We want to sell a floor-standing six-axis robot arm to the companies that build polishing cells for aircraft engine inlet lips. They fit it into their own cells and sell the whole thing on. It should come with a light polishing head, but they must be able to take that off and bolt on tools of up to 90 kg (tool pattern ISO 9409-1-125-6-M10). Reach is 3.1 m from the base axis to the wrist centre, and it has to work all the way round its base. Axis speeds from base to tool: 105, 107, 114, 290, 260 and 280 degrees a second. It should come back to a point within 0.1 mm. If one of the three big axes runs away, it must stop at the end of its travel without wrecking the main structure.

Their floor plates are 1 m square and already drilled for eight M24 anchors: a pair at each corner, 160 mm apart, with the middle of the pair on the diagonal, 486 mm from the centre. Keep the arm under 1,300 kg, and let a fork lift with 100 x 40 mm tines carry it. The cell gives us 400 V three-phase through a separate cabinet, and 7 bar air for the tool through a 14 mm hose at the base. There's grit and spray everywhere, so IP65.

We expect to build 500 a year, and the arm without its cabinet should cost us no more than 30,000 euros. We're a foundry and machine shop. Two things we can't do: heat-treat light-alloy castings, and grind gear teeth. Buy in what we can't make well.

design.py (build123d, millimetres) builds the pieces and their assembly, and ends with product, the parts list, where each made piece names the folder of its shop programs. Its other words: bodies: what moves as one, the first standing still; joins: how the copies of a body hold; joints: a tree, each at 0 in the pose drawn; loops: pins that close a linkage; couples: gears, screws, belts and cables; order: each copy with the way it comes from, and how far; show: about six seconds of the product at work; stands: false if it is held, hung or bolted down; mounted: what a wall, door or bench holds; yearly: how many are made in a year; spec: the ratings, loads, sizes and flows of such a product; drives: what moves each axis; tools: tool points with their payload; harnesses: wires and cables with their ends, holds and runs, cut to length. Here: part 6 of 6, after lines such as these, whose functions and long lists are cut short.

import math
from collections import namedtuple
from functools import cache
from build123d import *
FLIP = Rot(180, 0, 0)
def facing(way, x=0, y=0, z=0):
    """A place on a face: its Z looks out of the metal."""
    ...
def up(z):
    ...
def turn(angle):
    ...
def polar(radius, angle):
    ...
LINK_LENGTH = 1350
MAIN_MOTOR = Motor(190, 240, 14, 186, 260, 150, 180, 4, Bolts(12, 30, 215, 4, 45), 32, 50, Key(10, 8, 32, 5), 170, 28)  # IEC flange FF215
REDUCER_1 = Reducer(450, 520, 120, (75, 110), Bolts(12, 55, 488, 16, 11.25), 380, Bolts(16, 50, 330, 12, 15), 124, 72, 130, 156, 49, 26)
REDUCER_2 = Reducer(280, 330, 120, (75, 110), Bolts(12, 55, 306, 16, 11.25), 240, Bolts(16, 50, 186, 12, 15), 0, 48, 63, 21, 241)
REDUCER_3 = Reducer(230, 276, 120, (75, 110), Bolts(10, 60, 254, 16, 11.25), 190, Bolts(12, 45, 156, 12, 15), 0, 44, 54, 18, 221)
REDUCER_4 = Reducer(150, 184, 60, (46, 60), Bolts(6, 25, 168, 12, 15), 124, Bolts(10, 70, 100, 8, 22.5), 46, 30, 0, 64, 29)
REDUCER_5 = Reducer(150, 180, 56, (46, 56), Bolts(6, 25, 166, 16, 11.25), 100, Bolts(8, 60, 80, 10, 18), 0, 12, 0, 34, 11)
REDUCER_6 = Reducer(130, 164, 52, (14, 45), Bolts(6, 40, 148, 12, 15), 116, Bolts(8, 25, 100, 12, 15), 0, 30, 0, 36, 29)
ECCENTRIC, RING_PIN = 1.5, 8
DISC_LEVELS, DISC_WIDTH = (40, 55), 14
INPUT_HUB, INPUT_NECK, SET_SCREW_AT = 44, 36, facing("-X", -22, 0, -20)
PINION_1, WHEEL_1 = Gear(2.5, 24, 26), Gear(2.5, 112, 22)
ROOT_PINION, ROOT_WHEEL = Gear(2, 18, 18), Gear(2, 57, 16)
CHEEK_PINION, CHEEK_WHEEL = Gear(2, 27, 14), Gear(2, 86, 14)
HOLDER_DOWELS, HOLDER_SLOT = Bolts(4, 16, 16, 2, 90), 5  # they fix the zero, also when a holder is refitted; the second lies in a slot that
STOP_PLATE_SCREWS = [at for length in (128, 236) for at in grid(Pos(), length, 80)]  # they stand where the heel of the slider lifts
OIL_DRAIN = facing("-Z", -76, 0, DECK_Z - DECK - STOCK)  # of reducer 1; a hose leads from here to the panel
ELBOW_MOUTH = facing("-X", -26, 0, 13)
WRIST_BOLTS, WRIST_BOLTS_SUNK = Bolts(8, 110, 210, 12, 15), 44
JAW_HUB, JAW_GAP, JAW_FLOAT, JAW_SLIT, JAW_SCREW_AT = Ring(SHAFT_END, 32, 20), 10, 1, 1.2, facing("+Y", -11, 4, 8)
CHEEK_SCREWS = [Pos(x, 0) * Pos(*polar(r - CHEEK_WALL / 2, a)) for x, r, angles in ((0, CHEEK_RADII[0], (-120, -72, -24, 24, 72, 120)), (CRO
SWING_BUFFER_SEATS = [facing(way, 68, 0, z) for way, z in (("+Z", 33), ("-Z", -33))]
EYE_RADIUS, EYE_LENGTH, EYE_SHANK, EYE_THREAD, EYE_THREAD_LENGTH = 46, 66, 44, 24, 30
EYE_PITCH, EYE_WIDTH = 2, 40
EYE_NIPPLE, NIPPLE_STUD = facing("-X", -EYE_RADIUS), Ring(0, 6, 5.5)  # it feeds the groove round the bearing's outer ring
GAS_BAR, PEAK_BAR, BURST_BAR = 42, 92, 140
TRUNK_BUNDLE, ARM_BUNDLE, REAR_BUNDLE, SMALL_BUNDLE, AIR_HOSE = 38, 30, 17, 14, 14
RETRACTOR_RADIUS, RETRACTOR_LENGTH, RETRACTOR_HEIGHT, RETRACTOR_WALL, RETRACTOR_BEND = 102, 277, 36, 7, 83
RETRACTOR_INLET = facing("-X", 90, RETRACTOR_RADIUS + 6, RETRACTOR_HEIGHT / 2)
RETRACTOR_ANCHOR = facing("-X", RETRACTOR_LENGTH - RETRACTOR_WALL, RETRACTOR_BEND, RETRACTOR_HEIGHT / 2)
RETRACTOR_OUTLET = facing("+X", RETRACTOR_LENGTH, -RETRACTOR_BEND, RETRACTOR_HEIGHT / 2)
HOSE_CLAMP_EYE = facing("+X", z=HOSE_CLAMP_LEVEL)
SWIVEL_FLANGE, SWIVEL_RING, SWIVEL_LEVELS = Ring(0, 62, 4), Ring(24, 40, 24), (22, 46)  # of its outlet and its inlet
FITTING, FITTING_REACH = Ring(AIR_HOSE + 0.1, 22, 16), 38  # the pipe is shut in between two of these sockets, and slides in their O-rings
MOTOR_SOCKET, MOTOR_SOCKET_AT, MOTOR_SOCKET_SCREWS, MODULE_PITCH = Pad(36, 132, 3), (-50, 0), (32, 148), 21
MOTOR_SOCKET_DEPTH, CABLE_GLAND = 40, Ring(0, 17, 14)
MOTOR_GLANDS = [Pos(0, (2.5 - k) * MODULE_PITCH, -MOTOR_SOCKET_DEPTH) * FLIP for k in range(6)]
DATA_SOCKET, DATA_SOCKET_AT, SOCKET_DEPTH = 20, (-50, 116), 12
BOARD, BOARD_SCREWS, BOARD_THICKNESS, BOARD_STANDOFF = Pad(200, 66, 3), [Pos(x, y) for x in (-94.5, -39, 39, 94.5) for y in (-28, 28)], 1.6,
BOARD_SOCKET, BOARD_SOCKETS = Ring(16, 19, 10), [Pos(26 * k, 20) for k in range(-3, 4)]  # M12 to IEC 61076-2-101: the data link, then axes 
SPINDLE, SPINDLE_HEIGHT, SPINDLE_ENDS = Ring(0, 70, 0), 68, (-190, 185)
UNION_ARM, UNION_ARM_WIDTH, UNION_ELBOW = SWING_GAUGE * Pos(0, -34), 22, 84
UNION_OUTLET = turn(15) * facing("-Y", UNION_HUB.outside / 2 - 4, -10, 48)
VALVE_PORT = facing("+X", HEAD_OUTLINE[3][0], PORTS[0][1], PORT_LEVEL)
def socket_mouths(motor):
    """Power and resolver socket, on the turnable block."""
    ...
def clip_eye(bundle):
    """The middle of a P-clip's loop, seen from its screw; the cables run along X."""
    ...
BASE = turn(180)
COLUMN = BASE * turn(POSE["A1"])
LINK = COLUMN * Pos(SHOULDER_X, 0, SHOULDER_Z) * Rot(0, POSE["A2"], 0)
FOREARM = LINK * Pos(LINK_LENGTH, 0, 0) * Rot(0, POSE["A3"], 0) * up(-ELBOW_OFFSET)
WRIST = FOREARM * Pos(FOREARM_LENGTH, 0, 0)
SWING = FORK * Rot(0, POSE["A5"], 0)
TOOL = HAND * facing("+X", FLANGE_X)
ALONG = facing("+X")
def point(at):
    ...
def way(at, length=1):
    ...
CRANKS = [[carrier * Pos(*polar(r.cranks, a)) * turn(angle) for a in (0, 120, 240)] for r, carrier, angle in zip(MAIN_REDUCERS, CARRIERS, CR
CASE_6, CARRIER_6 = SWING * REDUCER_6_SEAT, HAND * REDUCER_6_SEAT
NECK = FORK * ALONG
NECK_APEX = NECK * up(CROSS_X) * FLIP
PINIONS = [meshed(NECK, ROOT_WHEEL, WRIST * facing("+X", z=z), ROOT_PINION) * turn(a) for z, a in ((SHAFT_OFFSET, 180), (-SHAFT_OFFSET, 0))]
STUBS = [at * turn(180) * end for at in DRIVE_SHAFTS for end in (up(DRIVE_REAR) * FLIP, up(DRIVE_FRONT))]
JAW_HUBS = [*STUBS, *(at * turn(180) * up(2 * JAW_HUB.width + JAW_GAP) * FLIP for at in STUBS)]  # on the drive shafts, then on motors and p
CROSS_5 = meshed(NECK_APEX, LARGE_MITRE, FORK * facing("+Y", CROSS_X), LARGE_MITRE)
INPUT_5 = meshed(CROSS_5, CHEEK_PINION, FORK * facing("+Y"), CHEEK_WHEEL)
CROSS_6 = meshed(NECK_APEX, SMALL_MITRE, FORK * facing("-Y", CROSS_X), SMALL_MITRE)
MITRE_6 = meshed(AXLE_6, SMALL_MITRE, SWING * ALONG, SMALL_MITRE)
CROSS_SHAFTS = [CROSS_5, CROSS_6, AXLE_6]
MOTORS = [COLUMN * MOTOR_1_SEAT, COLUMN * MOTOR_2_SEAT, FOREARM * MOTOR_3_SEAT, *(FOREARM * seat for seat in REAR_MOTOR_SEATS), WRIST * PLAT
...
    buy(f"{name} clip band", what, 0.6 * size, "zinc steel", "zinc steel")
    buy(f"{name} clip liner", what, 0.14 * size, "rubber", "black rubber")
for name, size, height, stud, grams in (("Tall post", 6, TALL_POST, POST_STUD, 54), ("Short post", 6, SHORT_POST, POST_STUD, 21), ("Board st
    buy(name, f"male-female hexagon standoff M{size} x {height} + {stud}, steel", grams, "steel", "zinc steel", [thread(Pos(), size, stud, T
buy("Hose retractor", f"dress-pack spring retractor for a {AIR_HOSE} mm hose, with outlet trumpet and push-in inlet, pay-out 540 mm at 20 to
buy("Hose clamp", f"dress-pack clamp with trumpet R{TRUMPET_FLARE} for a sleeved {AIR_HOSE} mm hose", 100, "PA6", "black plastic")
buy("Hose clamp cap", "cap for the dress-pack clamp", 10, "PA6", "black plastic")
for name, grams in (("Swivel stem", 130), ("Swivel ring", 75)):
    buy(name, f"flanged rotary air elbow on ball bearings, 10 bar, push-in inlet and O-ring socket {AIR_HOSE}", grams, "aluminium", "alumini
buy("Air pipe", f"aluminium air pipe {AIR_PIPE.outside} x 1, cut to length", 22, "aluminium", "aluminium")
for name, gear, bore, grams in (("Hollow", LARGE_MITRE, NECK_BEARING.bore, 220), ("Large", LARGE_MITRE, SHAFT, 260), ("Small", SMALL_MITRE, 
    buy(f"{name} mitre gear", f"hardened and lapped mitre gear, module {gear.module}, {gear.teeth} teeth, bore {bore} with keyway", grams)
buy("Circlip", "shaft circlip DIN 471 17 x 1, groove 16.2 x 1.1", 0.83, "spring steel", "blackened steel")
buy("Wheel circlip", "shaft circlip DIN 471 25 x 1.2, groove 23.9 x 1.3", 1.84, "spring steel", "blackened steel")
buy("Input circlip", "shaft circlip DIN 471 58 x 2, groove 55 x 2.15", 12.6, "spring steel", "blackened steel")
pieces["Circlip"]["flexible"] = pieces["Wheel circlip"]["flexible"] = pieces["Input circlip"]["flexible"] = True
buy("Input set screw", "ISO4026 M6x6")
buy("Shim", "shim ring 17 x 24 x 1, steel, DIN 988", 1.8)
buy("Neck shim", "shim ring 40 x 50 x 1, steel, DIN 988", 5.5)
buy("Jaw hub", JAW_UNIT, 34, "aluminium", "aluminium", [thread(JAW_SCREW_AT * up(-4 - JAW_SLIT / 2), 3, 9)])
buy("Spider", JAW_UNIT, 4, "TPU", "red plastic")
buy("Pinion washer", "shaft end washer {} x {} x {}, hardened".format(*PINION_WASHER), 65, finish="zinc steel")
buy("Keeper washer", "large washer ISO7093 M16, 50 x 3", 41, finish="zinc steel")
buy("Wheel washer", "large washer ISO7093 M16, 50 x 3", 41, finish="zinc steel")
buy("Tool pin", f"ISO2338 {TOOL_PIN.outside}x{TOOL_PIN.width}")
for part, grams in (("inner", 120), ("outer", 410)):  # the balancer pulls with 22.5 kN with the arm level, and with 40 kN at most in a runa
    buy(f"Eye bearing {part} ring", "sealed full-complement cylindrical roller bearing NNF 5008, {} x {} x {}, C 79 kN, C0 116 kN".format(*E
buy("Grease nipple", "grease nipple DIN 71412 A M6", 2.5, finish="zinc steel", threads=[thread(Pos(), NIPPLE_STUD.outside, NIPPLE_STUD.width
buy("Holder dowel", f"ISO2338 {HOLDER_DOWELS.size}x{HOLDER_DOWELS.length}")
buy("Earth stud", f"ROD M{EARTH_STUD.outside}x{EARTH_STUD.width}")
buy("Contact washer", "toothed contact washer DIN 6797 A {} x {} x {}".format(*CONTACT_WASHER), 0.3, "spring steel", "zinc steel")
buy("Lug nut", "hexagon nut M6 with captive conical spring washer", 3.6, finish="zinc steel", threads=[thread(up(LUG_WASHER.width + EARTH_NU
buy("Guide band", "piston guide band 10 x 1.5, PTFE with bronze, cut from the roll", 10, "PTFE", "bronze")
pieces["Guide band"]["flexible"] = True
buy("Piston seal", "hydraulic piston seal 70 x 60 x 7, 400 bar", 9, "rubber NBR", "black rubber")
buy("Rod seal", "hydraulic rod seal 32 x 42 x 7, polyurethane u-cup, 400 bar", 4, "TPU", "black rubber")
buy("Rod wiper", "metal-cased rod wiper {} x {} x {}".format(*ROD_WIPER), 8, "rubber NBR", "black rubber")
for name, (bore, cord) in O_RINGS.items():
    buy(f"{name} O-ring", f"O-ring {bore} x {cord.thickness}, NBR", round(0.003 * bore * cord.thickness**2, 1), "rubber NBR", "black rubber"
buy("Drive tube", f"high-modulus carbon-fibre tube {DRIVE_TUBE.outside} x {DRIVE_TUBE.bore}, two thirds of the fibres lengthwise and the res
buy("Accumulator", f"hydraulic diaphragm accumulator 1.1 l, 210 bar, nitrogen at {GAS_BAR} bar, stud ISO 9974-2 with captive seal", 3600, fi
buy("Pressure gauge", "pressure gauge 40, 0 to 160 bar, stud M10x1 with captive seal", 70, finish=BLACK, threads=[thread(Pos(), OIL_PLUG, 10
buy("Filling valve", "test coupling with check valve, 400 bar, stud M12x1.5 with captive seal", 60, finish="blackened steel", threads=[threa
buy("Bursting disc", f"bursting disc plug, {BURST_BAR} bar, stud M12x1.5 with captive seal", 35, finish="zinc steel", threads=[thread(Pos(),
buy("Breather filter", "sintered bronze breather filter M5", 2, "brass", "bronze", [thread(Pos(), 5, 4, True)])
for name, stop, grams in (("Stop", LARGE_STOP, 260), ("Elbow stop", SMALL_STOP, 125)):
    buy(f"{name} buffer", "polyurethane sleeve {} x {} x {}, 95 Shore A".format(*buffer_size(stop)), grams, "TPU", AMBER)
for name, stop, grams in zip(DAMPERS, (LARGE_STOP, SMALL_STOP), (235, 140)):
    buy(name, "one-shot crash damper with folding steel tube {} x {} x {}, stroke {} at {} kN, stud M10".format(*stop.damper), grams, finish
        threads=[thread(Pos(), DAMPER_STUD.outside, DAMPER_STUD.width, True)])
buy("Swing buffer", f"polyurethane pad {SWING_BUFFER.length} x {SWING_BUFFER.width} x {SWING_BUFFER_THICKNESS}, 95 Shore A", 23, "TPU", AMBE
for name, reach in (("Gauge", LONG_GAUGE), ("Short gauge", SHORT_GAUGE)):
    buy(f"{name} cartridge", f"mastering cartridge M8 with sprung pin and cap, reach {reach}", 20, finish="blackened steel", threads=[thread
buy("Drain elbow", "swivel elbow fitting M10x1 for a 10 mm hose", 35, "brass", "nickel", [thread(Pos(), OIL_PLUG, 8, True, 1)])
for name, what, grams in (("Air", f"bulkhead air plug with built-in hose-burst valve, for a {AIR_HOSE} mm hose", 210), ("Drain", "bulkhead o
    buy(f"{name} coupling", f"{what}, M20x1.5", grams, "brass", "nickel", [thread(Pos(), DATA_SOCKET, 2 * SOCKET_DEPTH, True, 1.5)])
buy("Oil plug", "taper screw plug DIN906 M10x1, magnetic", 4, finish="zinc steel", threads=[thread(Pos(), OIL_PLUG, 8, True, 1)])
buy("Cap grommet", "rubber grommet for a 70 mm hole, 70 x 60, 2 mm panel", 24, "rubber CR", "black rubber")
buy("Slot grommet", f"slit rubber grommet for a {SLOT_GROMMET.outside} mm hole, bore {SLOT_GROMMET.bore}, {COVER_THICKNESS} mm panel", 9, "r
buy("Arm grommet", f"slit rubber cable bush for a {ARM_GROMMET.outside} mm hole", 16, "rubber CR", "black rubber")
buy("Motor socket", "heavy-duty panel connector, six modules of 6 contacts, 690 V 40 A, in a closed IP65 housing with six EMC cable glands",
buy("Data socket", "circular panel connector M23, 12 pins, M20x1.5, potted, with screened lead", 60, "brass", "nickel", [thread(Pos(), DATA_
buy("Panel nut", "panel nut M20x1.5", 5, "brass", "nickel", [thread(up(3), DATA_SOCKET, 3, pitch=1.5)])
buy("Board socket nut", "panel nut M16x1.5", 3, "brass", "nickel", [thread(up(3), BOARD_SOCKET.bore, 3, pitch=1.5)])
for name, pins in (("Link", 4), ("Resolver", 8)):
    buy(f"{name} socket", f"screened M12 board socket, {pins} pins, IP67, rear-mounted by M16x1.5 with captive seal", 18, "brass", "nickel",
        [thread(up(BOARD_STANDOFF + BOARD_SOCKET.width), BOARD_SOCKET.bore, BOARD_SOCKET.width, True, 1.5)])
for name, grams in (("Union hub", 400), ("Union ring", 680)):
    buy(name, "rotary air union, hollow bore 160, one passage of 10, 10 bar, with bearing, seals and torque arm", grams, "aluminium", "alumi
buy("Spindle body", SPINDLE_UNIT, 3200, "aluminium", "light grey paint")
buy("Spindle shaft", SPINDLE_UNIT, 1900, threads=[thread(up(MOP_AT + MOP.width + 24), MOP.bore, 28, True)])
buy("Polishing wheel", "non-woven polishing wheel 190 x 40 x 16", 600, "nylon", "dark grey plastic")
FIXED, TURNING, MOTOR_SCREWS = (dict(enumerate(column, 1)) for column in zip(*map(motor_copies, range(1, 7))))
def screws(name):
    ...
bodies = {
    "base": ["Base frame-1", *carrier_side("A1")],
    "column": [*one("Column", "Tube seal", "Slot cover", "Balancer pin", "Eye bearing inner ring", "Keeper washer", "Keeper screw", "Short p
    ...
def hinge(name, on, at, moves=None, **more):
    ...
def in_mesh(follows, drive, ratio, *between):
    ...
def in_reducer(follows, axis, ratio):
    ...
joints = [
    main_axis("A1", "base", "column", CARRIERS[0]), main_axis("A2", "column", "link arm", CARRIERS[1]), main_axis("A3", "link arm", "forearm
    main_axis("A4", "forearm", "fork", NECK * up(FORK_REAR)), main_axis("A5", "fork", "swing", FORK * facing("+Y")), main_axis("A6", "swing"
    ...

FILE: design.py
RATIO_1, ROOT_RATIO, CHEEK_RATIO = (wheel.teeth / pinion.teeth for wheel, pinion in ((WHEEL_1, PINION_1), (ROOT_WHEEL, ROOT_PINION), (CHEEK_WHEEL, CHEEK_PINION)))
couples = [
    in_reducer("input 1", "A1", -REDUCER_1.ratio), in_mesh("rotor 1", "input 1", -RATIO_1, "Pinion A1-1", "Wheel A1-1"),
    in_reducer("rotor 2", "A2", REDUCER_2.ratio), in_reducer("rotor 3", "A3", -REDUCER_3.ratio),
    in_reducer("input 4", "A4", -REDUCER_4.ratio), in_mesh("rotor 4", "input 4", -ROOT_RATIO, "Pinion shaft A4-1", "Wheel A4-1"),
    in_reducer("input 5", "A5", -REDUCER_5.ratio), in_mesh("cross 5", "input 5", -CHEEK_RATIO, "Cheek pinion-1", "Cheek wheel A5-1"),
    in_mesh("tube 5", "cross 5", 1, "Hollow mitre gear-1", "Large mitre gear-1"), in_mesh("rotor 5", "tube 5", -ROOT_RATIO, "Pinion shaft A5-1", "Tube wheel-1"),
    in_reducer("input 6", "A6", -REDUCER_6.ratio), in_mesh("axle 6", "input 6", -1, "Small mitre gear-3", "Small mitre gear-4"),
    in_mesh("cross 6", "axle 6", -CHEEK_RATIO, "Cheek pinion-2", "Cheek wheel A6-1"), in_mesh("rotor 6", "cross 6", 1, "Small mitre gear-1", "Small mitre gear-2"),
    in_mesh("rotor 5 with A4", "A4", -ROOT_RATIO, "Pinion shaft A5-1", "Tube wheel-1"), in_mesh("cross 6 with A5", "A5", CHEEK_RATIO, "Cheek pinion-2", "Cheek wheel A6-1"),
    in_mesh("rotor 6 with A5", "cross 6 with A5", 1, "Small mitre gear-1", "Small mitre gear-2"),
]
# inside the main reducers: the input turns three cranks in the carrier, and two discs ride on their cams
for axis, carrier, sun, cranks in zip(("A1", "A2", "A3"), ("base", "link arm", "link arm"), ("input 1", "rotor 2", "rotor 3"), CRANKS):
    reducer, crank, disc = REDUCERS[axis][0], f"{axis} eccentric shaft", f"{axis} cycloid disc"
    cams = [cranks[0] * Pos(side * ECCENTRIC, 0, z) for side, z in zip((1, -1), DISC_LEVELS)]
    for kind, on, places, driver, ratio, beside in ((crank, carrier, cranks, sun, -reducer.pins / reducer.ratio, f"{axis} reducer input-1"), (disc, f"{crank} 1", cams, f"{crank} 1", -1, f"{crank}-1")):
        for k, at in enumerate(places, 1):
            bodies[f"{kind} {k}"] = [f"{kind}-{k}"]
            joints.append(hinge(f"{kind} {k}", on, at))
            couples.append(in_mesh(f"{kind} {k}", driver, ratio, f"{kind}-{k}", beside) | {"unit": True})

SHAFTS = ["Pinion shaft A4-1", "Pinion shaft A5-1", *every("Cross shaft", 3)]
# Seals, bushes and dowels come with their own oversize and are drawn at nominal size
PRESSED = [
    ("Cable tube", "Base frame"), ("Tube seal", "Column"), ("Balancer pin", "Column"), ("Input seal", "Forearm"), ("Arm grommet", "Forearm"), ("Trunnion seal", "Fork"),
    ("Rod wiper", "Rod gland"), ("Tool pin", "Tool flange"), ("Hollow mitre gear", "Hollow shaft"), ("Small mitre gear", "Centre shaft"),
    ("Tube bearing inner ring", "Hollow shaft"), ("Neck bearing inner ring", "Hollow shaft"), ("Pilot bearing inner ring", "Centre shaft"), ("Trunnion bearing inner ring", "Trunnion"),
    ("Tube wheel", "Hollow shaft"), ("Cheek wheel A5", "A5 reducer input"),
]
PIN_CARRIERS = {"Stop pin": one("Column", "Link arm", "Link arm"), "Elbow stop pin": one("Link arm"), "Reference pin": one("Base frame", "Link arm", "Link arm"),
                "Holder dowel": [link for link in one("Column", "Column", "Forearm", "Swing housing") for _ in range(HOLDER_DOWELS.count)]}
joins = [
    *([*one(*pair), "press"] for pair in PRESSED), ["Balancer pin-2", "Link arm-1", "press"], [*one("Union hub", "Tool adapter"), "press"],
    *([gear, f"Cross shaft-{k}", "press"] for k, gear in enumerate((*every("Cheek pinion", 2), "Cheek wheel A6-1"), 1)),
    *([f"Shaft bearing inner ring-{k + 1}", SHAFTS[k // 2], "press"] for k in range(10)),
    # What no press can reach slides together by hand, with retaining compound; the keys carry the torque
    *([gear, f"Cross shaft-{k}", "glue"] for k, gear in enumerate(("Large mitre gear-1", *some("Small mitre gear", 2, 3)), 1)), [*one("Pilot bearing outer ring", "Hollow shaft"), "glue"],
    *([part, "A6 reducer input-1", "glue"] for part in ("Swing bearing inner ring-1", "Small mitre gear-4")), [*one("Coupling", "Centre shaft"), "glue"], [*one("Slot grommet", "Slot cover"), "snap"],
    *(join for k in (1, 2) for join in ([f"Pinion seal-{k}", "Bearing plate-1", "press"], [f"Eye bearing outer ring-{k}", f"Balancer eye-{k}", "press"], [f"Cap grommet-{k}", f"Hub cap-{k}", "snap"],
                                        [f"Swing buffer-{k}", "Swing housing-1", "glue"])),
    *([f"Drive stub-{k + 1}", f"Drive tube-{k // 2 + 1}", "glue"] for k in range(4)),  # epoxy, under 1 N/mm2 at the motor's peak
    *([f"Jaw hub-{k}", shaft, "clamp"] for k, shaft in enumerate((*every("Drive stub", 4), TURNING[4][0], SHAFTS[0], TURNING[5][0], SHAFTS[1]), 1)),
    *([f"{pin}-{k}", link, "press"] for pin, links in PIN_CARRIERS.items() for k, link in enumerate(links, 1)),
    *([socket, "Resolver board-1", "solder"] for socket in ("Link socket-1", *every("Resolver socket", 6))),
]


def put(copies, at=None, travel=80):
    """A step of the order: the copies come down the Z of a place."""
    return {"put": [copies] if isinstance(copies, str) else copies} | ({"from": way(at), "travel": travel} if at else {})


def led(copies, *moves):
    """The same over several straight moves (place, length), from the seat outward."""
    return put(copies) | {"path": [way(at, length) for at, length in moves]}


def group(name, at, travel, *steps):
    return [{"group": name, "steps": list(steps)}, put(f"@{name}", at, travel)]


def reducer_unit(axis, without=None):
    return [copy for part, count in REDUCER_PARTS.items() if f"{axis} {part}" in pieces and part != without for copy in every(f"{axis} {part}", count)]


def motor_steps(k, *fittings):
    unit = FIXED[k] + TURNING[k]
    fit = group(f"motor {k}", MOTORS[k - 1], 400, put(unit), *fittings) if fittings else [put(unit, MOTORS[k - 1], 400)]
    return [*fit, put(MOTOR_SCREWS[k], MOTORS[k - 1], 350)]


def clip_steps(parts, k, at):
    return [put(parts, at, 120), put(f"Clip screw-{k}", at, 120)]

def cross_shaft_steps(k):
    at = CROSS_SHAFTS[k - 1]
    return [put(rings("Shaft bearing", 2 * k + 3), at * FLIP), put(rings("Shaft bearing", 2 * k + 4), at), put(f"Shim-{k + 6}", at * FLIP), put(every("Cross shaft key", 2, 2 * k - 1), at * ALONG)]


def stop_steps(name, at, *numbers):
    return [put(some(f"{name} {part}", *numbers), at, 100) for part in ("pin", "buffer")]


def block_steps(k):
    body, *bolts = block(k)
    return [put(body, BLOCKS[k - 1], 150), put(bolts, BLOCKS[k - 1], 200)]


def damper_steps(name, *numbers):
    return [put(f"{name}-{k}", DAMPERS[name][k - 1], 40) for k in numbers]


def eye_steps(k):
    return [put(rings("Eye bearing", k), EYES[k - 1]), put(f"Grease nipple-{k}", EYES[k - 1] * EYE_NIPPLE, 20)]


def gauge_steps(k):
    holder, cartridge, *fasteners = gauge(k)
    at = GAUGES[k - 1]
    return [put(fasteners[:2], at, 40), *group(f"gauge {k}", at, 60, put(holder), put(cartridge, at * FLIP if k < len(GAUGES) else at)), put(fasteners[2:], at)]


def plug_steps(room, travel=30):
    return [put(plug, at, travel) for plug, at in plugs(room).items()]


def hub_steps(k, travel=60):
    at = JAW_HUBS[k - 1]
    return [put(f"Jaw hub-{k}", at, travel), put(f"Jaw hub screw-{k}", at * JAW_SCREW_AT, 30)]


def stub_steps(k):
    at = STUBS[k - 1]
    return [put(f"Drive stub-{k}", at), put(f"Stub key-{k}", at * ALONG), *hub_steps(k), put(f"Spider-{k}", at)]


ABOVE, BELOW, LEFT, RIGHT, AHEAD, BEHIND = BASE, BASE * FLIP, MOTORS[1], MOTORS[1] * FLIP, NECK, NECK_APEX
wrist_order = [
    put("Fork-1"),
    # each mitre gear is held on a fitting fork, in sight through the neck, while its shaft slides in
    *(step for k, gear, at in ((1, "Large mitre gear-1", CROSS_5), (2, "Small mitre gear-2", CROSS_6))
      for step in (led(gear, (at, -35), (BEHIND, 220)), *group(f"cross shaft {k}", at, 130, put(f"Cross shaft-{k}"), *cross_shaft_steps(k)), put(f"Bearing retainer-{k}", at),
                   put(every("Retainer screw", 3, 3 * k - 2), at))),
    *group("hollow shaft", BEHIND, 200, put("Hollow shaft-1"), put(rings("Neck bearing", 1), AHEAD), put("Neck shim-1", AHEAD), put(every("Hollow shaft key", 2), NECK * ALONG), put("Hollow mitre gear-1", AHEAD),
           *group("centre shaft", AHEAD, 300, put("Centre shaft-1"), put(rings("Pilot bearing", 1), AHEAD), put("Shim-6", AHEAD), put(every("Centre shaft key", 2), NECK * ALONG), put("Small mitre gear-1", AHEAD))),
    put("Neck spacer-1", BEHIND, 220),
    *group("root", BEHIND, 200, put(reducer_unit("A4")), put("A4 input key-1", NECK * ALONG), put("A4 case O-ring-1", AHEAD), put("Wrist root-1", AHEAD, 150), put(screws("A4 case screw"), BEHIND, 100)),
    put(screws("A4 carrier screw"), BEHIND, 150), put("Wheel A4-1", BEHIND), put("Input circlip-1", BEHIND), put("Tube wheel-1", BEHIND), put("Root O-ring-1", BEHIND),
    # each pinion shaft takes its front bearing on the bench; the rear one is pressed on in the plate, with the anvil under the pinion
    *group("bearing plate", BEHIND, 100, put("Bearing plate-1"), put(every("Pinion seal", 2), AHEAD), put(rings("Tube bearing", 1), AHEAD),
           *(step for k in (1, 2) for step in group(f"pinion shaft {k}", AHEAD, 120, put(SHAFTS[k - 1]), put(rings("Shaft bearing", 2 * k - 1), BEHIND, 120))),
           put(rings("Shaft bearing", 2, 4), BEHIND), put(every("Shim", 2), BEHIND), put(every("Circlip", 2), BEHIND),
           *(put(f"Pinion key-{k}", at * ALONG, 20) for k, at in enumerate(PINIONS, 1))),
    put(screws("Plate screw"), BEHIND), put(one("Coupling", "Wrist motor O-ring"), BEHIND), *motor_steps(6), *hub_steps(6, 250), *hub_steps(8, 250),
    *group("swing", MITRE_6, 200, put(reducer_unit("A6")), put(rings("Swing bearing", 1), CASE_6), put("Shim-10", CASE_6), put("A6 input key-1", MITRE_6 * ALONG), put("Small mitre gear-4", CASE_6),
           put("A6 case O-ring-1", CASE_6, 160), put("Swing housing-1", CASE_6, 160), put(screws("A6 case screw"), TOOL), *plug_steps("swing"),
           *(put(f"Swing buffer-{k}", SWING * seat) for k, seat in enumerate(SWING_BUFFER_SEATS, 1))),
    put("A5 case O-ring-1", CROSS_5), put(reducer_unit("A5"), CROSS_5), put(screws("A5 case screw"), CROSS_5), put(screws("A5 carrier screw"), CROSS_5, 100), put("Trunnion seal-1", CROSS_6),
    *group("trunnion", CROSS_6, 130, put("Trunnion-1"), put(rings("Trunnion bearing", 1), CROSS_5), put("Cross shaft-3", CROSS_6), *cross_shaft_steps(3), put("Small mitre gear-3", CROSS_5)),
    put(screws("Trunnion screw"), CROSS_6, 100), led("A5 input key-1", (INPUT_5 * ALONG, 8), (CROSS_5, 40)),
    put("Cheek wheel A5-1", CROSS_5), put("Cheek pinion-1", CROSS_5), put("Shim-3", CROSS_5), put(["Wheel circlip-1", "Circlip-3"], CROSS_5),
    put("Cheek wheel A6-1", CROSS_6), put("Cheek pinion-2", CROSS_6), put(some("Shim", 4, 5), CROSS_6), put(some("Circlip", 4, 5), CROSS_6),
    *(step for k, at in enumerate(CHEEK_COVERS) for step in (put(f"Cheek gasket-{k + 1}", at), put(f"Cheek cover-{k + 1}", at), put(every("Cheek cover screw", len(CHEEK_SCREWS), len(CHEEK_SCREWS) * k + 1), at))),
    put("Tool flange-1", TOOL), put(screws("A6 carrier screw"), TOOL), *plug_steps("root"), *plug_steps("cheeks"), *gauge_steps(4), *(put(f"Gauge cartridge-{k}", CARTRIDGES[k - 1]) for k in (4, 5)),
]
balancer_order = [
    put("Balancer head-1"), put("Rod seal-1", BALANCER), put("Rod gland-1", BALANCER), put("Rod wiper-1", BALANCER), put(screws("Gland screw"), BALANCER),
    *group("piston", BALANCER * FLIP, 300, put("Piston-1"), put("Piston seal-1", BALANCER), put(every("Guide band", 2)) | {"in_place": "wound"}, put("Piston rod-1", BALANCER)),
    *group("barrel", BALANCER * FLIP, 250, put("Balancer barrel-1"), put("Barrel O-ring-1", BALANCER)),
    put(screws("Balancer head screw"), BALANCER, 250), put("Balancer cap-1", BALANCER * FLIP), put(screws("Balancer cap screw"), BALANCER * FLIP),
    put("Balancer eye-1", BALANCER * FLIP), *eye_steps(1), put("Breather filter-1", BALANCER * FLIP, 15), put("Bursting disc-1", BALANCER),
    put(every("Accumulator", 2), BALANCER * FLIP), put("Pressure gauge-1", RIGHT), put("Filling valve-1", CYLINDER_HEAD * VALVE_PORT),
]
INWARD = PANEL_AT * FLIP
panel_order = [
    put("Connector panel-1"), put(one("Motor socket", "Data socket", "Air coupling", "Drain coupling"), PANEL_AT), put(every("Socket screw", 4), PANEL_AT),
    put([*every("Socket nut", 4), *every("Panel nut", 3), "Box gasket-1"], INWARD),
    *group("earth stud", PANEL_AT, 60, put("Earth stud-1"), put("Earth nut-1", PANEL_AT), put("Lug nut-1", PANEL_AT), put("Contact washer-1", INWARD)),
    *(put(copy, INWARD) for copy in ("Contact washer-2", "Earth nut-2", *some("Lug nut", 2, 3))),
    *group("board box", INWARD, 80, put("Board box-1"), put(every("Board standoff", 8), PANEL_AT),
           *group("board", PANEL_AT, 60, put("Resolver board-1"), put(["Link socket-1", *every("Resolver socket", 6)], INWARD)), put(every("Board socket nut", 7), INWARD), put(every("Board screw", 8), PANEL_AT)),
    put(every("Box screw", 8), PANEL_AT),
]
WRIST_SCREW_WAYS = [WRIST_BOLTS.start + 360 * k / WRIST_BOLTS.count - 80 * (k == 5) for k in range(WRIST_BOLTS.count)]  # the sixth comes in beside the lug of the hose clamp
order = [
    put("Base frame-1"), put(one("Cable tube", "Deck O-ring", "Reference pin"), ABOVE, 200),
    *group("stop slider", ABOVE, 100, put("Stop slider-1"), *damper_steps("Crash damper", 1, 2)), put("Stop plate-1", ABOVE), put(every("Stop plate screw", len(STOP_PLATE_SCREWS)), ABOVE),
    put(["Drain elbow-1", *every("Bonding screw", 2)], BELOW, 200),  # the base lies on a stand, open from below
    *group("column", ABOVE, 250, put("Column-1"), put(one("Tube seal", "A1 case O-ring"), BELOW, 100), *stop_steps("Stop", BELOW, 1), *block_steps(1), *damper_steps("Crash damper", 3), put("Balancer pin-1", RIGHT),
           *gauge_steps(1), *gauge_steps(2), *plug_steps("column", 350),
           *group("reducer 1", BELOW, 100, put(reducer_unit("A1")), put("Wheel A1-1", ABOVE), put(screws("Wheel screw"), ABOVE)), put(screws("A1 case screw"), BELOW, 150)),
    put(screws("A1 carrier screw"), BELOW, 250), put("Tall post-1", BELOW, 200), *clip_steps(clip("Trunk", 1), 1, BELOW),
    put("Tall post-2", LEFT, 300), led(clip("Trunk", 2), (COLUMN * ALONG, 90), (LEFT, 250)), put("Clip screw-2", LEFT, 250),
    put("Main motor O-ring-1", ABOVE, 400), *motor_steps(1, put("Pinion A1-1", BELOW), put("Pinion washer-1", BELOW), put("Pinion screw-1", BELOW)),
    *group("slot cover", RIGHT, 150, put("Slot cover-1"), put("Slot grommet-1", RIGHT)), put(every("Slot cover screw", 4), RIGHT),
    put("Short post-1", ABOVE), *clip_steps(clip("Arm", 1), 3, ABOVE),
    put("A2 case O-ring-1", RIGHT), put(reducer_unit("A2", "reducer input"), RIGHT, 200), put(screws("A2 case screw"), RIGHT, 200),
    put("Main motor O-ring-2", LEFT, 350), *motor_steps(2, put("A2 reducer input-1", RIGHT), put("Input set screw-1", ROTORS[1] * SET_SCREW_AT)),
    *group("link arm", RIGHT, 200, put("Link arm-1"), put([*some("Reference pin", 2, 3), "Balancer pin-2"], LEFT), *stop_steps("Stop", LEFT, 2, 3), *stop_steps("Elbow stop", LEFT, 1),
           put(["Bonding screw-3", "Tall post-3"], RIGHT, 200), *clip_steps(clip("Arm", 2), 4, RIGHT)),
    put(screws("A2 carrier screw"), RIGHT, 200),
    # The empty balancer goes on its pin without its rod eye, tilted up to pass the lug. With the rod pushed in, the eye goes on the lug, and the rod is screwed into it by its spanner hole.
    {"group": "balancer", "steps": balancer_order},
    put("@balancer", RIGHT, 300) | {"turn": {"at": point(EYES[0]), "axis": way(RIGHT), "angle": 6}}, put("Keeper washer-1", RIGHT), put("Keeper screw-1", RIGHT),
    {"group": "rod eye", "steps": [put("Balancer eye-2"), *eye_steps(2)]},
    led("@rod eye", (LEFT, EYE_WIDTH + 2), (ABOVE, 150)) | {"aside": dict.fromkeys([*one("Piston", "Piston rod", "Piston seal"), *every("Guide band", 2)], way(BALANCER, -EYE_LENGTH))},
    put("Keeper washer-2", LEFT), put("Keeper screw-2", LEFT), *damper_steps("Crash damper", 4),
    *group("forearm", LEFT, 150, put("Forearm-1"), put(one("Input seal", "A3 case O-ring"), RIGHT), *block_steps(2), *damper_steps("Elbow crash damper", 1, 2), put(reducer_unit("A3", "reducer input"), RIGHT),
           put(screws("A3 case screw"), RIGHT, 150), *plug_steps("elbow"), *gauge_steps(3), *clip_steps(clip("Arm", 3), 5, FOREARM), *clip_steps(clip("Rear", 1), 6, FOREARM),
           *clip_steps(clip("Small"), 7, RIGHT), put("Hose retractor-1", RIGHT), put(every("Retractor screw", 3), RIGHT)),
    put(screws("A3 carrier screw"), RIGHT, 200), *motor_steps(3, put("A3 reducer input-1", RIGHT), put("Input set screw-2", ROTORS[2] * SET_SCREW_AT)),
    *group("wrist", AHEAD, 300, *wrist_order),
    *(led(copy, (AHEAD, WRIST_BOLTS.length + WRIST_BOLTS_SUNK + 0.5), (WRIST * ALONG * turn(angle) * ALONG, 150)) for copy, angle in zip(screws("Wrist screw"), WRIST_SCREW_WAYS)),
    # a hand in the forearm's window leads each drive shaft past motor 6, and its jaws plug into the pinion's
    *(step for k in (1, 2) for step in (*group(f"drive shaft {k}", BEHIND, 1200, put(f"Drive tube-{k}"), *stub_steps(2 * k - 1), *stub_steps(2 * k)), *motor_steps(k + 3, *hub_steps(2 * k + 3)))),
    put(every("Hub cap", 2), RIGHT), put(every("Cap grommet", 2), RIGHT), put(every("Hub cap screw", 12), RIGHT),
    *group("panel", PANEL_AT, 100, *panel_order), put(every("Panel screw", 4), PANEL_AT),
    put("Cable tray-1", BELOW), put(screws("Tray screw"), BELOW), put("Arm grommet-1", FOREARM), put(every("Service cover", 2), RIGHT), put(every("Service cover screw", 8), RIGHT),
    put("Tool pin-1", TOOL), *group("adapter", TOOL, 130, put("Tool adapter-1"), put(one("Union hub", "Union ring"), TOOL, 130)), put(screws("Adapter screw"), TOOL),
    put(screws("Union screw"), SWING * UNION_ARM), put("Air pipe-1", PIPE * FLIP, 30), put(one("Swivel stem", "Swivel ring"), PIPE * FLIP, 30), put(screws("Swivel screw"), SWIVEL),
    put("Hose clamp-1", WRIST_CLAMP), put("Hose clamp cap-1", WRIST_CLAMP * ALONG, 30), put(screws("Hose clamp screw"), WRIST_CLAMP),
    put("Spindle saddle-1", TOOL), put(one("Spindle body", "Spindle shaft"), TOOL),
    put("Spindle saddle-2", TOOL), put(every("Saddle screw", 4), TOOL, 130), put("Polishing wheel-1", SPINDLE_AT), put("Wheel washer-1", SPINDLE_AT), put("Wheel nut-1", SPINDLE_AT),
]


# ================================================================ wiring
# The cabinet stands apart. It holds the six drives, their brake outputs, the 24 V supply and the stop circuit, which cuts the drives and lets the brakes fall.
# It also stops the robot when motor 2, acceleration apart, gives over 22 N m: then the balancer has lost its pressure.
# X30, a module an axis: 400 V three-phase (11 A, 29 at peak, on axes 1 to 3; 5.5 A, 14 at peak, on 4 to 6), earth and 24 V for the brake (1.5 A, 0.6 A), by a sheathed, screened cable to the power socket.
# X31: 24 V, 0.2 A, and the RS-485 data pair, to J7 of the resolver board
# Resolver board: behind a 0.5 A fuse and a diode, 5 V for the excitation and 3.3 V for the controller. J1 to J6 reach each motor's resolver and winding sensor by a screened cable.
# Every screen is clamped all round at both ends: in the metal plugs at the motors and at the board's earthed box, and in the glands of X30.
# Earth: base frame and link arm have a bonding screw and a wire of their own; column and forearm are bonded by the bare flanges of their earthed motors.
EARTH_WIRE = "4 mm2 green-yellow flex 600 V"
AIR_INLET = SPINDLE_AT * facing("+X", 8, 0, SPINDLE_ENDS[0] + 10)
PANEL_TAILS = {"X30 ": 310, "J": 290}  # with the slack to draw the panel off
DATA_NETS = ["+24V", "DATA_A", "GND", "DATA_B"]
POWER_CORES = [("U", "black"), ("V", "brown"), ("PE", "green-yellow"), ("BRAKE_P", "red 0.75 mm2"), ("BRAKE_N", "blue 0.75 mm2"), ("W", "grey")]
SIGNAL_COLOURS = ["white", "green", "grey", "blue", "brown", "yellow", "pink", "red"]  # DIN 47100 pairs


def resolver_nets(axis):
    return ["EXC_P", f"SIN{axis}_P", f"COS{axis}_P", f"TEMP{axis}", "EXC_N", f"SIN{axis}_N", f"COS{axis}_N", "GND"]


def wire_end(on, by, at, **more):
    return {"on": on, "by": by, "at": point(at), "out": way(at), "row": way(at * ALONG), **more}


def ring_end(on, at, angle):
    return wire_end(on, "ring M6", at * turn(angle) * ALONG) | {"row": way(at)}


def bond(k, angle):
    """A ring terminal under a bonding screw."""
    return ring_end(f"Bonding screw-{k}", BONDS[k - 1], angle)


def held(name, k, at, bundle):
    eye = at * clip_eye(bundle) * ALONG
    return {"by": f"{name} clip liner-{k}", "at": point(eye), "along": way(eye)}


def through(link, *places):
    return [point(link * Pos(*place)) for place in places]


def covered(cover, *via):
    return {"via": list(via), "cover": cover}


def board_end(socket, k, pins):
    return wire_end(socket, f"M12 {pins}", BOARD_TOP * BOARD_SOCKETS[k] * up(BOARD_STANDOFF + BOARD_SOCKET.width), keyed="numbered sleeve")


def hose_end(coupling, port):
    return wire_end(coupling, "fitting", port * up(-2 * SOCKET_DEPTH) * FLIP)


def cable(kind, start, end, cores):
    return {"kind": kind, "from": start, "to": end, "cores": [[net, str(pin), str(pin), colour, amps] for pin, (net, colour, amps) in enumerate(cores, 1)]}


def motor_harness(name, axes, holds, runs, ends={}, wires=(), hoses=()):
    """Two torsion cables a motor: power (AWG 12 on axes 1 to 3) and brake, and the resolver."""
    ends, cables = dict(ends), list(hoses)
    for k in axes:
        motor = MOTOR_SIZES[k - 1]
        sockets, plug, mm2, across, amps, brake = (f"Main motor sockets-{k}", "M23", 3.3, 11.5, 11, 1.5) if motor is MAIN_MOTOR else (f"Wrist motor sockets-{k - 3}", "M17", 1, 8, 5.5, 0.6)
        power, resolver = (SOCKETS[k - 1] * mouth for mouth in socket_mouths(motor))
        ends |= {f"X30 {k}": wire_end("Motor socket-1", "lead", X30 * MOTOR_GLANDS[k - 1] * up(CABLE_GLAND.width)), f"J{k}": board_end(f"Resolver socket-{k}", k, 8),
                 f"XM{k}": wire_end(sockets, f"{plug} 6", power, keyed="numbered sleeve"), f"XP{k}": wire_end(sockets, f"{plug} 8", resolver, keyed="numbered sleeve")}
        cores = [(net, colour, 0) if net == "PE" else (f"{net}{k}", colour, brake if "BRAKE" in net else amps) for net, colour in POWER_CORES]
        cables += [cable(f"6x{mm2} screened robot cable 600 V", f"X30 {k}", f"XM{k}", cores) | {"d": across},
                   cable("8x0.14 screened robot cable", f"J{k}", f"XP{k}", [(net, colour, 0.02) for net, colour in zip(resolver_nets(k), SIGNAL_COLOURS)])]
    return {"name": name, "after": "Panel screw-4", "ends": ends, "holds": holds, "runs": runs, "wires": list(wires), "cables": cables}


# The clips, the slot cover and its grommet are listed before their harness; the fitter closes them round it afterwards
harnesses = [
    # The cell's valve gives the spindle 7 bar at the base. Its hose runs with the cables to the retractor on the forearm.
    motor_harness("Main harness", range(1, 7), {
        **{name: held("Trunk", k + 1, TRUNK_CLIPS[k], TRUNK_BUNDLE) for k, name in enumerate(("base", "hood"))},
        **{name: held("Arm", k + 1, ARM_CLIPS[k], ARM_BUNDLE) for k, name in enumerate(("column", "link arm", "forearm"))}, "rear": held("Rear", 1, REAR_CLIP, REAR_BUNDLE),
        "inner": held("Small", 1, SMALL_CLIP, SMALL_BUNDLE)}, [
        *([f"{end}{k}", length, "base"] for k in range(1, 7) for end, length in PANEL_TAILS.items()), ["air", 320, "base"],
        # round the base, up the tube and over in an arch under the hood: 1.1 m of it hangs free to take the twist of axis 1
        covered("braid", "base", 1530, *through(BASE, (60, -130, 50), (190, -110, 40), (245, 0, 40), (190, 85, 45), (90, 80, 65), (20, 40, 130), (0, 10, 240)),
                *through(COLUMN, (0, 10, 380), (-5, 30, 560), (25, 45, 660), (105, 55, 705), (180, 60, 675)), "hood"),
        ["hood", 430, *through(COLUMN, (180, 90, 510), (90, 140, 500)), "XM1"], ["hood", 395, *through(COLUMN, (180, 85, 540), (90, 125, 540)), "XP1"],
        ["hood", 620, *through(COLUMN, (170, 75, 510), (95, 100, 520), (90, 125, 600)), "XM2"], ["hood", 390, *through(COLUMN, (170, 60, 535), (115, 70, 550), (120, 90, 600)), "XP2"],
        covered("braid", "hood", 430, *through(COLUMN, (185, 50, 510), (110, -20, 440), (66, -100, 430), (64, -137, 430)), "column"),
        covered("braid", "column", 1320, *through(COLUMN, (150, -340, 435), (280, -460, 555), (345, -450, 665)), *through(LINK, (0, -386, 0), (70, -295, 0), (300, -280, 0)), "link arm"),
        covered("braid", "link arm", 1620, *through(LINK, (1100, -265, 0), (1280, -270, 0), (LINK_LENGTH, -360, 0)),
                *through(FOREARM, (60, -440, 60), (260, -410, 120), (420, -200, 157), (420, -80, 157)), "forearm"),
        ["forearm", 370, *through(FOREARM, (200, 70, 170)), "XM3"], ["forearm", 405, *through(FOREARM, (200, 55, 175), (90, 80, 180)), "XP3"],
        covered("braid", "forearm", 525, *through(FOREARM, (240, 25, 185), (60, 0, 210)), "rear"),
        ["rear", 123, "XM4"], ["rear", 115, "XP4"],
        ["rear", 335, *through(FOREARM, (-290, -70, 130)), "XM5"], ["rear", 310, *through(FOREARM, (-265, -70, 130)), "XP5"],
        covered("braid", "forearm", 670, *through(FOREARM, (310, -5, 195), (265, -35, 195), (256, -44, 140), (300, -55, 45), (450, -60, 0)), "inner"),
        ["inner", 109, "XM6"], ["inner", 110, "XP6"],
        ["forearm", 540, *through(FOREARM, (290, 15, 195), (215, -10, 225), (200, -75, 205), (275, -115, 135)), "retractor"],
        ["base_earth", 220, *through(BASE, (-190, -70, 130)), "base"], ["link arm", 175, "link_earth"]],
        ends={"base_earth": bond(2, 90), "link_earth": bond(3, 90), "air": hose_end("Air coupling-1", AIR_PORT), "retractor": wire_end("Hose retractor-1", "fitting", RETRACTOR * RETRACTOR_INLET)},
        wires=[["PE", "base_earth.1", "link_earth.1", EARTH_WIRE]], hoses=[{"kind": "black PU hose", "d": AIR_HOSE, "from": "air", "to": "retractor"}]),
    {"name": "Dress pack", "cables": [{"kind": "black PU hose", "d": AIR_HOSE, "from": "retractor", "to": "swivel"}],
     "ends": {"retractor": wire_end("Hose retractor-1", "lead", RETRACTOR * RETRACTOR_ANCHOR), "swivel": wire_end("Swivel stem-1", "fitting", SWIVEL * facing("-X", -FITTING_REACH, 0, SWIVEL_LEVELS[1]))},
     "holds": {"wrist": {"by": "Hose clamp cap-1", "at": point(WRIST_CLAMP * HOSE_CLAMP_EYE), "along": way(WRIST_CLAMP * HOSE_CLAMP_EYE)}},
     "runs": [covered("spiral", "retractor", 1400, *through(RETRACTOR * Pos(20, 0, RETRACTOR_HEIGHT / 2), *(polar(RETRACTOR_BEND, a) for a in range(90, 271, 45))),
                      *(point(RETRACTOR * RETRACTOR_OUTLET * up(z)) for z in (0, 55)), *through(FOREARM, (900, -70, -130)), point(WRIST_CLAMP * HOSE_CLAMP_EYE * up(-90)), "wrist"),
              ["wrist", 135, "swivel"]]},
    {"name": "Spindle hose", "runs": [["union", 245, "spindle"]], "cables": [{"kind": "black PU hose", "d": AIR_HOSE, "from": "union", "to": "spindle"}],
     "ends": {"union": wire_end("Union hub-1", "fitting", TOOL * UNION_OUTLET), "spindle": wire_end("Spindle body-1", "fitting", AIR_INLET)}},
    {"name": "Data lead", "after": "Box screw-8", "ends": {"X31": wire_end("Data socket-1", "lead", X31 * up(-SOCKET_DEPTH) * FLIP), "J7": board_end("Link socket-1", 0, 4)}, "runs": [["X31", 200, "J7"]],
     "cables": [cable("4x0.25 screened cable", "X31", "J7", [(net, colour, 0.2) for net, colour in zip(DATA_NETS, ("brown", "white", "blue", "black"))])]},
    {"name": "Earth lead", "after": "Box screw-8", "runs": [["frame", 34, "stud"]], "wires": [["PE", "frame.1", "stud.1", EARTH_WIRE]],
     "ends": {"frame": wire_end("Motor socket-1", "screw", X30 * facing("-Y", 0, -MOTOR_SOCKET.width / 2, 3 - SOCKET_DEPTH)),
              "stud": ring_end("Earth stud-1", EARTH_LUGS[1], -90)}},
    {"name": "Base strap", "after": "Panel screw-4", "runs": [["stud", 300, "base"]], "wires": [["PE", "stud.1", "base.1", EARTH_WIRE]],
     "ends": {"stud": ring_end("Earth stud-1", EARTH_LUGS[2], 90), "base": bond(1, -120)}},
    {"name": "Oil drain hose", "after": "Panel screw-4", "runs": [["deck", 330, "panel"]], "cables": [{"kind": "black PA hose", "d": 10, "from": "deck", "to": "panel"}],
     "ends": {"deck": wire_end("Drain elbow-1", "fitting", BASE * OIL_DRAIN * ELBOW_MOUTH), "panel": hose_end("Drain coupling-1", DRAIN_PORT)}},
]


def drive(k, rated, peak, speed, **more):
    return {"joint": f"A{k}", "by": [FIXED[k][0], TURNING[k][0]], "rated": rated, "peak": peak, "speed": speed, "brake": True, **more}

product = {
    "name": "Six-axis industrial robot, 90 kg at 3.1 m, with polishing head",
    "yearly": 500,
    "pieces": pieces,
    "bodies": bodies,
    "joins": joins,
    "joints": joints,
    "couples": couples,
    "loops": [{"between": ["piston", "link arm"], "at": point(EYES[1]), "axis": way(EYES[1])}],
    # Axis 2 is rated without its balancer. Motor 6 turns with axis 5 as well as with axis 4
    "drives": [drive(1, 3900, 9000, 105), drive(2, 4300, 11000, 107), drive(3, 3300, 7500, 114), drive(4, 480, 1200, 290), drive(5, 560, 1200, 260, **{"with": "A4"}),
               drive(6, 380, 800, 280, **{"with": "A4"}), {"joint": "spindle", "by": one("Spindle body", "Spindle shaft"), "rated": 3.8, "peak": 7, "speed": 18000}],
    "tools": [{"on": "Tool flange-1", "at": point(TOOL), "payload_kg": 90}],
    "harnesses": harnesses,
    "order": order,
    "show": [{"move": {"A1": -50, "A2": -45, "A3": -55, "A4": -84, "A5": -35, "A6": 60, "spindle": 720}, "seconds": 1.5},
             {"move": {"A1": -30, "A2": -5, "A3": -45, "A4": -60, "A5": -60, "A6": 0, "spindle": 1440}, "seconds": 1.2},
             {"move": {"A1": 35, "A2": -5, "A3": -45, "A4": -110, "A5": -135, "A6": -90, "spindle": 2880}, "seconds": 2.2},
             {"move": {"A1": 0, "A2": 0, "A3": 0, "A4": 0, "A5": 0, "A6": 0, "spindle": 3600}, "seconds": 1.5}],
    "stands": False,
    "mounted": ["Base frame-1"],  # by eight M24 anchors, which belong to the foundation
    "spec": {"grams": 1159000, "volts": 400, "mates": [["Tool flange-1", "PCD 125"]], "loads": [{"in": "Balancer barrel-1", "bar": PEAK_BAR}]},
}
